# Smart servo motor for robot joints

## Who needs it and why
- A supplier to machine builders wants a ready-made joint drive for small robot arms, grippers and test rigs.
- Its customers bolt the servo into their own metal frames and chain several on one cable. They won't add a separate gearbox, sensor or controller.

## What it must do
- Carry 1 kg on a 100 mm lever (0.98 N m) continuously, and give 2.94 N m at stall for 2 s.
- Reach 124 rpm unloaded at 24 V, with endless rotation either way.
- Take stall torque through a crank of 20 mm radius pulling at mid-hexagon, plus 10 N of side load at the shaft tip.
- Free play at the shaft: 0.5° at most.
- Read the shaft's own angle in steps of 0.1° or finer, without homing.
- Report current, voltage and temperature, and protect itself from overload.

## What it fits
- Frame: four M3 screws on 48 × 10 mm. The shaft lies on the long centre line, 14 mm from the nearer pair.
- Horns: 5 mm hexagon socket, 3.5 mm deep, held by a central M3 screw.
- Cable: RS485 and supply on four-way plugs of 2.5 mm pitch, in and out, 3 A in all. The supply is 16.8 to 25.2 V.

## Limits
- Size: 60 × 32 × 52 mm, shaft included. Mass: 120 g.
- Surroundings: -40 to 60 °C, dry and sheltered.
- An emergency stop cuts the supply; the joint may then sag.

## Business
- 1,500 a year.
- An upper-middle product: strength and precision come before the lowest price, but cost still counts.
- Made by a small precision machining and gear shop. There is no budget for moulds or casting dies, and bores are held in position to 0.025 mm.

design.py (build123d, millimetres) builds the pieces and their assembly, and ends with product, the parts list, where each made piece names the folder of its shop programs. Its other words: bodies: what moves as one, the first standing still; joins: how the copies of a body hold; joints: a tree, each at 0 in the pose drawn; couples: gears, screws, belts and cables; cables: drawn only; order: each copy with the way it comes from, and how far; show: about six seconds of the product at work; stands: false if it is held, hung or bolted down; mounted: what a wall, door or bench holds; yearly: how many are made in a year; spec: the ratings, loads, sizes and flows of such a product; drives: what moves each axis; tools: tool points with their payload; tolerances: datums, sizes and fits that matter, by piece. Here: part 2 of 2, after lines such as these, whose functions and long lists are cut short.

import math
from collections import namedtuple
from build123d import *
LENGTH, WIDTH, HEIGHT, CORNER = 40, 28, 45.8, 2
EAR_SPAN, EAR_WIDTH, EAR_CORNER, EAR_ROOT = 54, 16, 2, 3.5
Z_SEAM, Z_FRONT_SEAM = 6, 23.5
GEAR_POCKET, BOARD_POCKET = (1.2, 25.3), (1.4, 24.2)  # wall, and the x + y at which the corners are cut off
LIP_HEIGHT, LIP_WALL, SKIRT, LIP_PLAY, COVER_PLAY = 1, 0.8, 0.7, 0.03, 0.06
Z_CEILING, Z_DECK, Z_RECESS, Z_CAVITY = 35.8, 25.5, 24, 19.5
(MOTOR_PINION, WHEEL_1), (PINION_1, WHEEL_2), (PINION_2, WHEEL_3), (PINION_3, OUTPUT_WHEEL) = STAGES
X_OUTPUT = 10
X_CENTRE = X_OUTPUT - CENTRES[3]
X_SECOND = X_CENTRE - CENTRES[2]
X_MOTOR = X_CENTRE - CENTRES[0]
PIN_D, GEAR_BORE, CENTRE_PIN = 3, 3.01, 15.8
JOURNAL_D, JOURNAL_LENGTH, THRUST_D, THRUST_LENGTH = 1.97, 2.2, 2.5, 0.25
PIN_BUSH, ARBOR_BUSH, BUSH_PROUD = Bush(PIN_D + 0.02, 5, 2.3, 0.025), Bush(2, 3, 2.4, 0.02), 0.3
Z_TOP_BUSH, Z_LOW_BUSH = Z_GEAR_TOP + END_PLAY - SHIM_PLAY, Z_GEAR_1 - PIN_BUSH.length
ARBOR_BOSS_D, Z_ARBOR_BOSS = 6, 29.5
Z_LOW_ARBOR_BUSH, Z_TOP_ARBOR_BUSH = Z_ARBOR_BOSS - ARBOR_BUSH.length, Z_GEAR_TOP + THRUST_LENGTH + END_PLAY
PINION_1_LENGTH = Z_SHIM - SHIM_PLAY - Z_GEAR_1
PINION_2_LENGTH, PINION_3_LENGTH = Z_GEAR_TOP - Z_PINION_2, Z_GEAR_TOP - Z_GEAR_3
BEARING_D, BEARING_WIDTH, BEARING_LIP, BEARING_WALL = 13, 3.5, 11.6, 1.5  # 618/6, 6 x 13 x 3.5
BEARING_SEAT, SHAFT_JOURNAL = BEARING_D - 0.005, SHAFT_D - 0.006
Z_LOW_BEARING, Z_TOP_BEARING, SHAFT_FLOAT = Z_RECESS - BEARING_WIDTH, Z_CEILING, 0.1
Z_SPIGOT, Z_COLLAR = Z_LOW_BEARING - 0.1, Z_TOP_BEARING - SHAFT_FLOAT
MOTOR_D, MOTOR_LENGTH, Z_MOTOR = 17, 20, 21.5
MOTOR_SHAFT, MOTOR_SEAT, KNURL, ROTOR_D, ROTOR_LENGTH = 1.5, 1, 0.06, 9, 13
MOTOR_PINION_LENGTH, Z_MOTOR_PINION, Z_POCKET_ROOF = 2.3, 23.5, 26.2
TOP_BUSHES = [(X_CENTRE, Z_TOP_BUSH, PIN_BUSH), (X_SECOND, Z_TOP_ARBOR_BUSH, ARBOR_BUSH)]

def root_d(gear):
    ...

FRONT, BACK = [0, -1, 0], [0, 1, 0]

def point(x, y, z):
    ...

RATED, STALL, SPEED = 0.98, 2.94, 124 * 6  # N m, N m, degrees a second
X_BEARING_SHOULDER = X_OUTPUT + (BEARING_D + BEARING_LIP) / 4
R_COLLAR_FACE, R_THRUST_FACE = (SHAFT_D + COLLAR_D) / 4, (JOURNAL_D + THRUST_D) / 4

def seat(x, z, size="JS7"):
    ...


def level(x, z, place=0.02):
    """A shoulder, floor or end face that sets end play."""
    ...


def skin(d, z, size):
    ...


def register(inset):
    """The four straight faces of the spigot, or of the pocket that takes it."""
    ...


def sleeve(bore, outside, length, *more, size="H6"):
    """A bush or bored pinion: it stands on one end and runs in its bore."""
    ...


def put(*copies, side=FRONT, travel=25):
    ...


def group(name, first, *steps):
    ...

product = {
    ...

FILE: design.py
    "order": [
        {"put": ["Middle case-1"]},
        put("Pin bush-1", "Arbor bush-1"),
        put("Bearing outer ring-1", "Bearing inner ring-1"),
        {"group": "motor", "steps": [{"put": ["Motor stator-1", "Motor rotor-1"]}, put("Motor pinion-1")]},
        put("@motor", side=BACK),  # its can is coated with heat paste first
        put("Motor screw-1", "Motor screw-2"),
        put("Thermal pad-1", side=BACK),
        # The leads are long enough to be plugged in while the board is outside the case
        group("control board", "Control board-1", put("Link socket-1", "Phase socket-1", "Hall socket-1", side=BACK),
              put("Phase plug-1", "Hall plug-1", side=BACK)),
        put("@control board", side=BACK),
        put("Standoff-1", "Standoff-2", side=BACK),
        group("bus board", "Bus board-1", put("Link header-1"), put("Bus socket-1", "Bus socket-2", side=BACK)),
        put("@bus board", side=BACK),
        put("Board screw-1", "Board screw-2", side=BACK),
        put("Centre pin-1"),  # a push fit in both bushes, shut in by their seats' floors
        group("first gear", "First pinion-1", put("First wheel-1", side=BACK)),
        put("@first gear"),
        put("Thrust shim-1"),
        group("second gear", "Second wheel-1", put("Second pinion-1")),
        put("@second gear"),
        group("output", "Output shaft-1", put("Magnet carrier-1", side=BACK), put("Encoder magnet-1", side=BACK)),
        put("@output"),
        group("third gear", "Third pinion-1", put("Third wheel-1")),
        put("@third gear"),
        group("top case", "Top case-1", put("Pin bush-2", "Arbor bush-2", side=BACK), put("Bearing outer ring-2", "Bearing inner ring-2", side=BACK)),
        put("@top case"),  # teeth, pin and journals are greased first
        group("rear cover", "Rear cover-1", put("Insulating film-1")),
        put("@rear cover", side=BACK),
        put(*[f"Case screw-{k}" for k in (1, 2, 3, 4)], side=BACK, travel=35),
    ],
    "show": [{"move": {"output": 90}, "seconds": 1.2}, {"move": {"output": -90}, "seconds": 1.6},
             {"move": {"output": 360}, "seconds": 2.2, "steady": True}, {"move": {"output": 0}, "seconds": 1.5}],
    "stands": False,  # it is bolted into a frame by its ears
    "mounted": ["Top case-1"],
    "tolerances": {
        "Middle case": {"general": "ISO 2768-mK", "datums": [[0, WIDTH / 2 - 0.6, Z_FRONT_SEAM], [X_OUTPUT, 0, Z_RECESS - 1], [X_CENTRE, 0, Z_RECESS - 1]],
                        "features": [seat(X_OUTPUT, Z_RECESS - 1, "JS6"), seat(X_CENTRE, Z_RECESS - 1), seat(X_SECOND, Z_ARBOR_BOSS - 1),
                                     {**seat(X_MOTOR, Z_MOTOR + 0.5, "H7"), "position": 0.03}, *register(GEAR_POCKET[0] + LIP_PLAY),
                                     level(X_BEARING_SHOULDER, Z_LOW_BEARING), level(X_CENTRE, Z_LOW_BUSH), level(X_SECOND, Z_LOW_ARBOR_BUSH)]},
        "Top case": {"general": "ISO 2768-mK", "datums": [[0, WIDTH / 2 - 0.6, Z_FRONT_SEAM], [X_OUTPUT, 0, Z_CEILING + 1], [X_SECOND, 0, Z_CEILING + 1]],
                     "features": [seat(X_OUTPUT, Z_CEILING + 1, "JS6"), *[seat(x, Z_CEILING + 1) for x in (X_CENTRE, X_SECOND)], *register(GEAR_POCKET[0]),
                                  level(X_BEARING_SHOULDER, Z_TOP_BEARING + BEARING_WIDTH), *[level(x, z + bush.length) for x, z, bush in TOP_BUSHES]]},
        "Output shaft": {"datums": [[R_COLLAR_FACE, 0, Z_RECESS], [SHAFT_JOURNAL / 2, 0, Z_RECESS - 1]],
                         "features": [*[skin(SHAFT_JOURNAL, z, "js5") for z in (Z_RECESS - 1, Z_COLLAR + 1)], level(R_COLLAR_FACE, Z_COLLAR)]},
        "First pinion": sleeve(GEAR_BORE, root_d(PINION_1), PINION_1_LENGTH),
        "Third pinion": sleeve(GEAR_BORE, root_d(PINION_3), PINION_3_LENGTH, size="JS6"),  # its play shows at the output
        "Motor pinion": {"datums": [[(MOTOR_SEAT + root_d(MOTOR_PINION)) / 4, 0, 0], [MOTOR_SEAT / 2, 0, MOTOR_PINION_LENGTH / 2]],
                         "features": [{"at": [0, 0, MOTOR_PINION_LENGTH / 2], "d": MOTOR_SEAT, "size": [0, 0.04]}]},
        "Second pinion": {"datums": [[JOURNAL_D / 2, 0, z] for z in (-1, PINION_2_LENGTH + 1)],
                          "features": [*[skin(JOURNAL_D, z, "js5") for z in (-1, PINION_2_LENGTH + 1)], level(R_THRUST_FACE, PINION_2_LENGTH + THRUST_LENGTH)]},
        **{name: sleeve(bush.bore, bush.seat, bush.length, skin(bush.seat + bush.press, bush.length / 2, "js6"))
           for name, bush in [("Pin bush", PIN_BUSH), ("Arbor bush", ARBOR_BUSH)]},
    },
    # The watts are those at rated load, and the rpm the motor's own
    "spec": {"size": [WIDTH, HEIGHT, EAR_SPAN], "grams": 106, "volts": 24, "watts": 14.4, "celsius": [-40, 60], "rpm": 30000,
             "mates": [["Output shaft-1", "M3"]],
             "loads": [{"joint": "output", "newton_metres": STALL},
                       {"on": "Output shaft-1", "newtons": 10, "way": [0, 0, -1], "at": point(X_OUTPUT, 0, HEIGHT)}]},
}
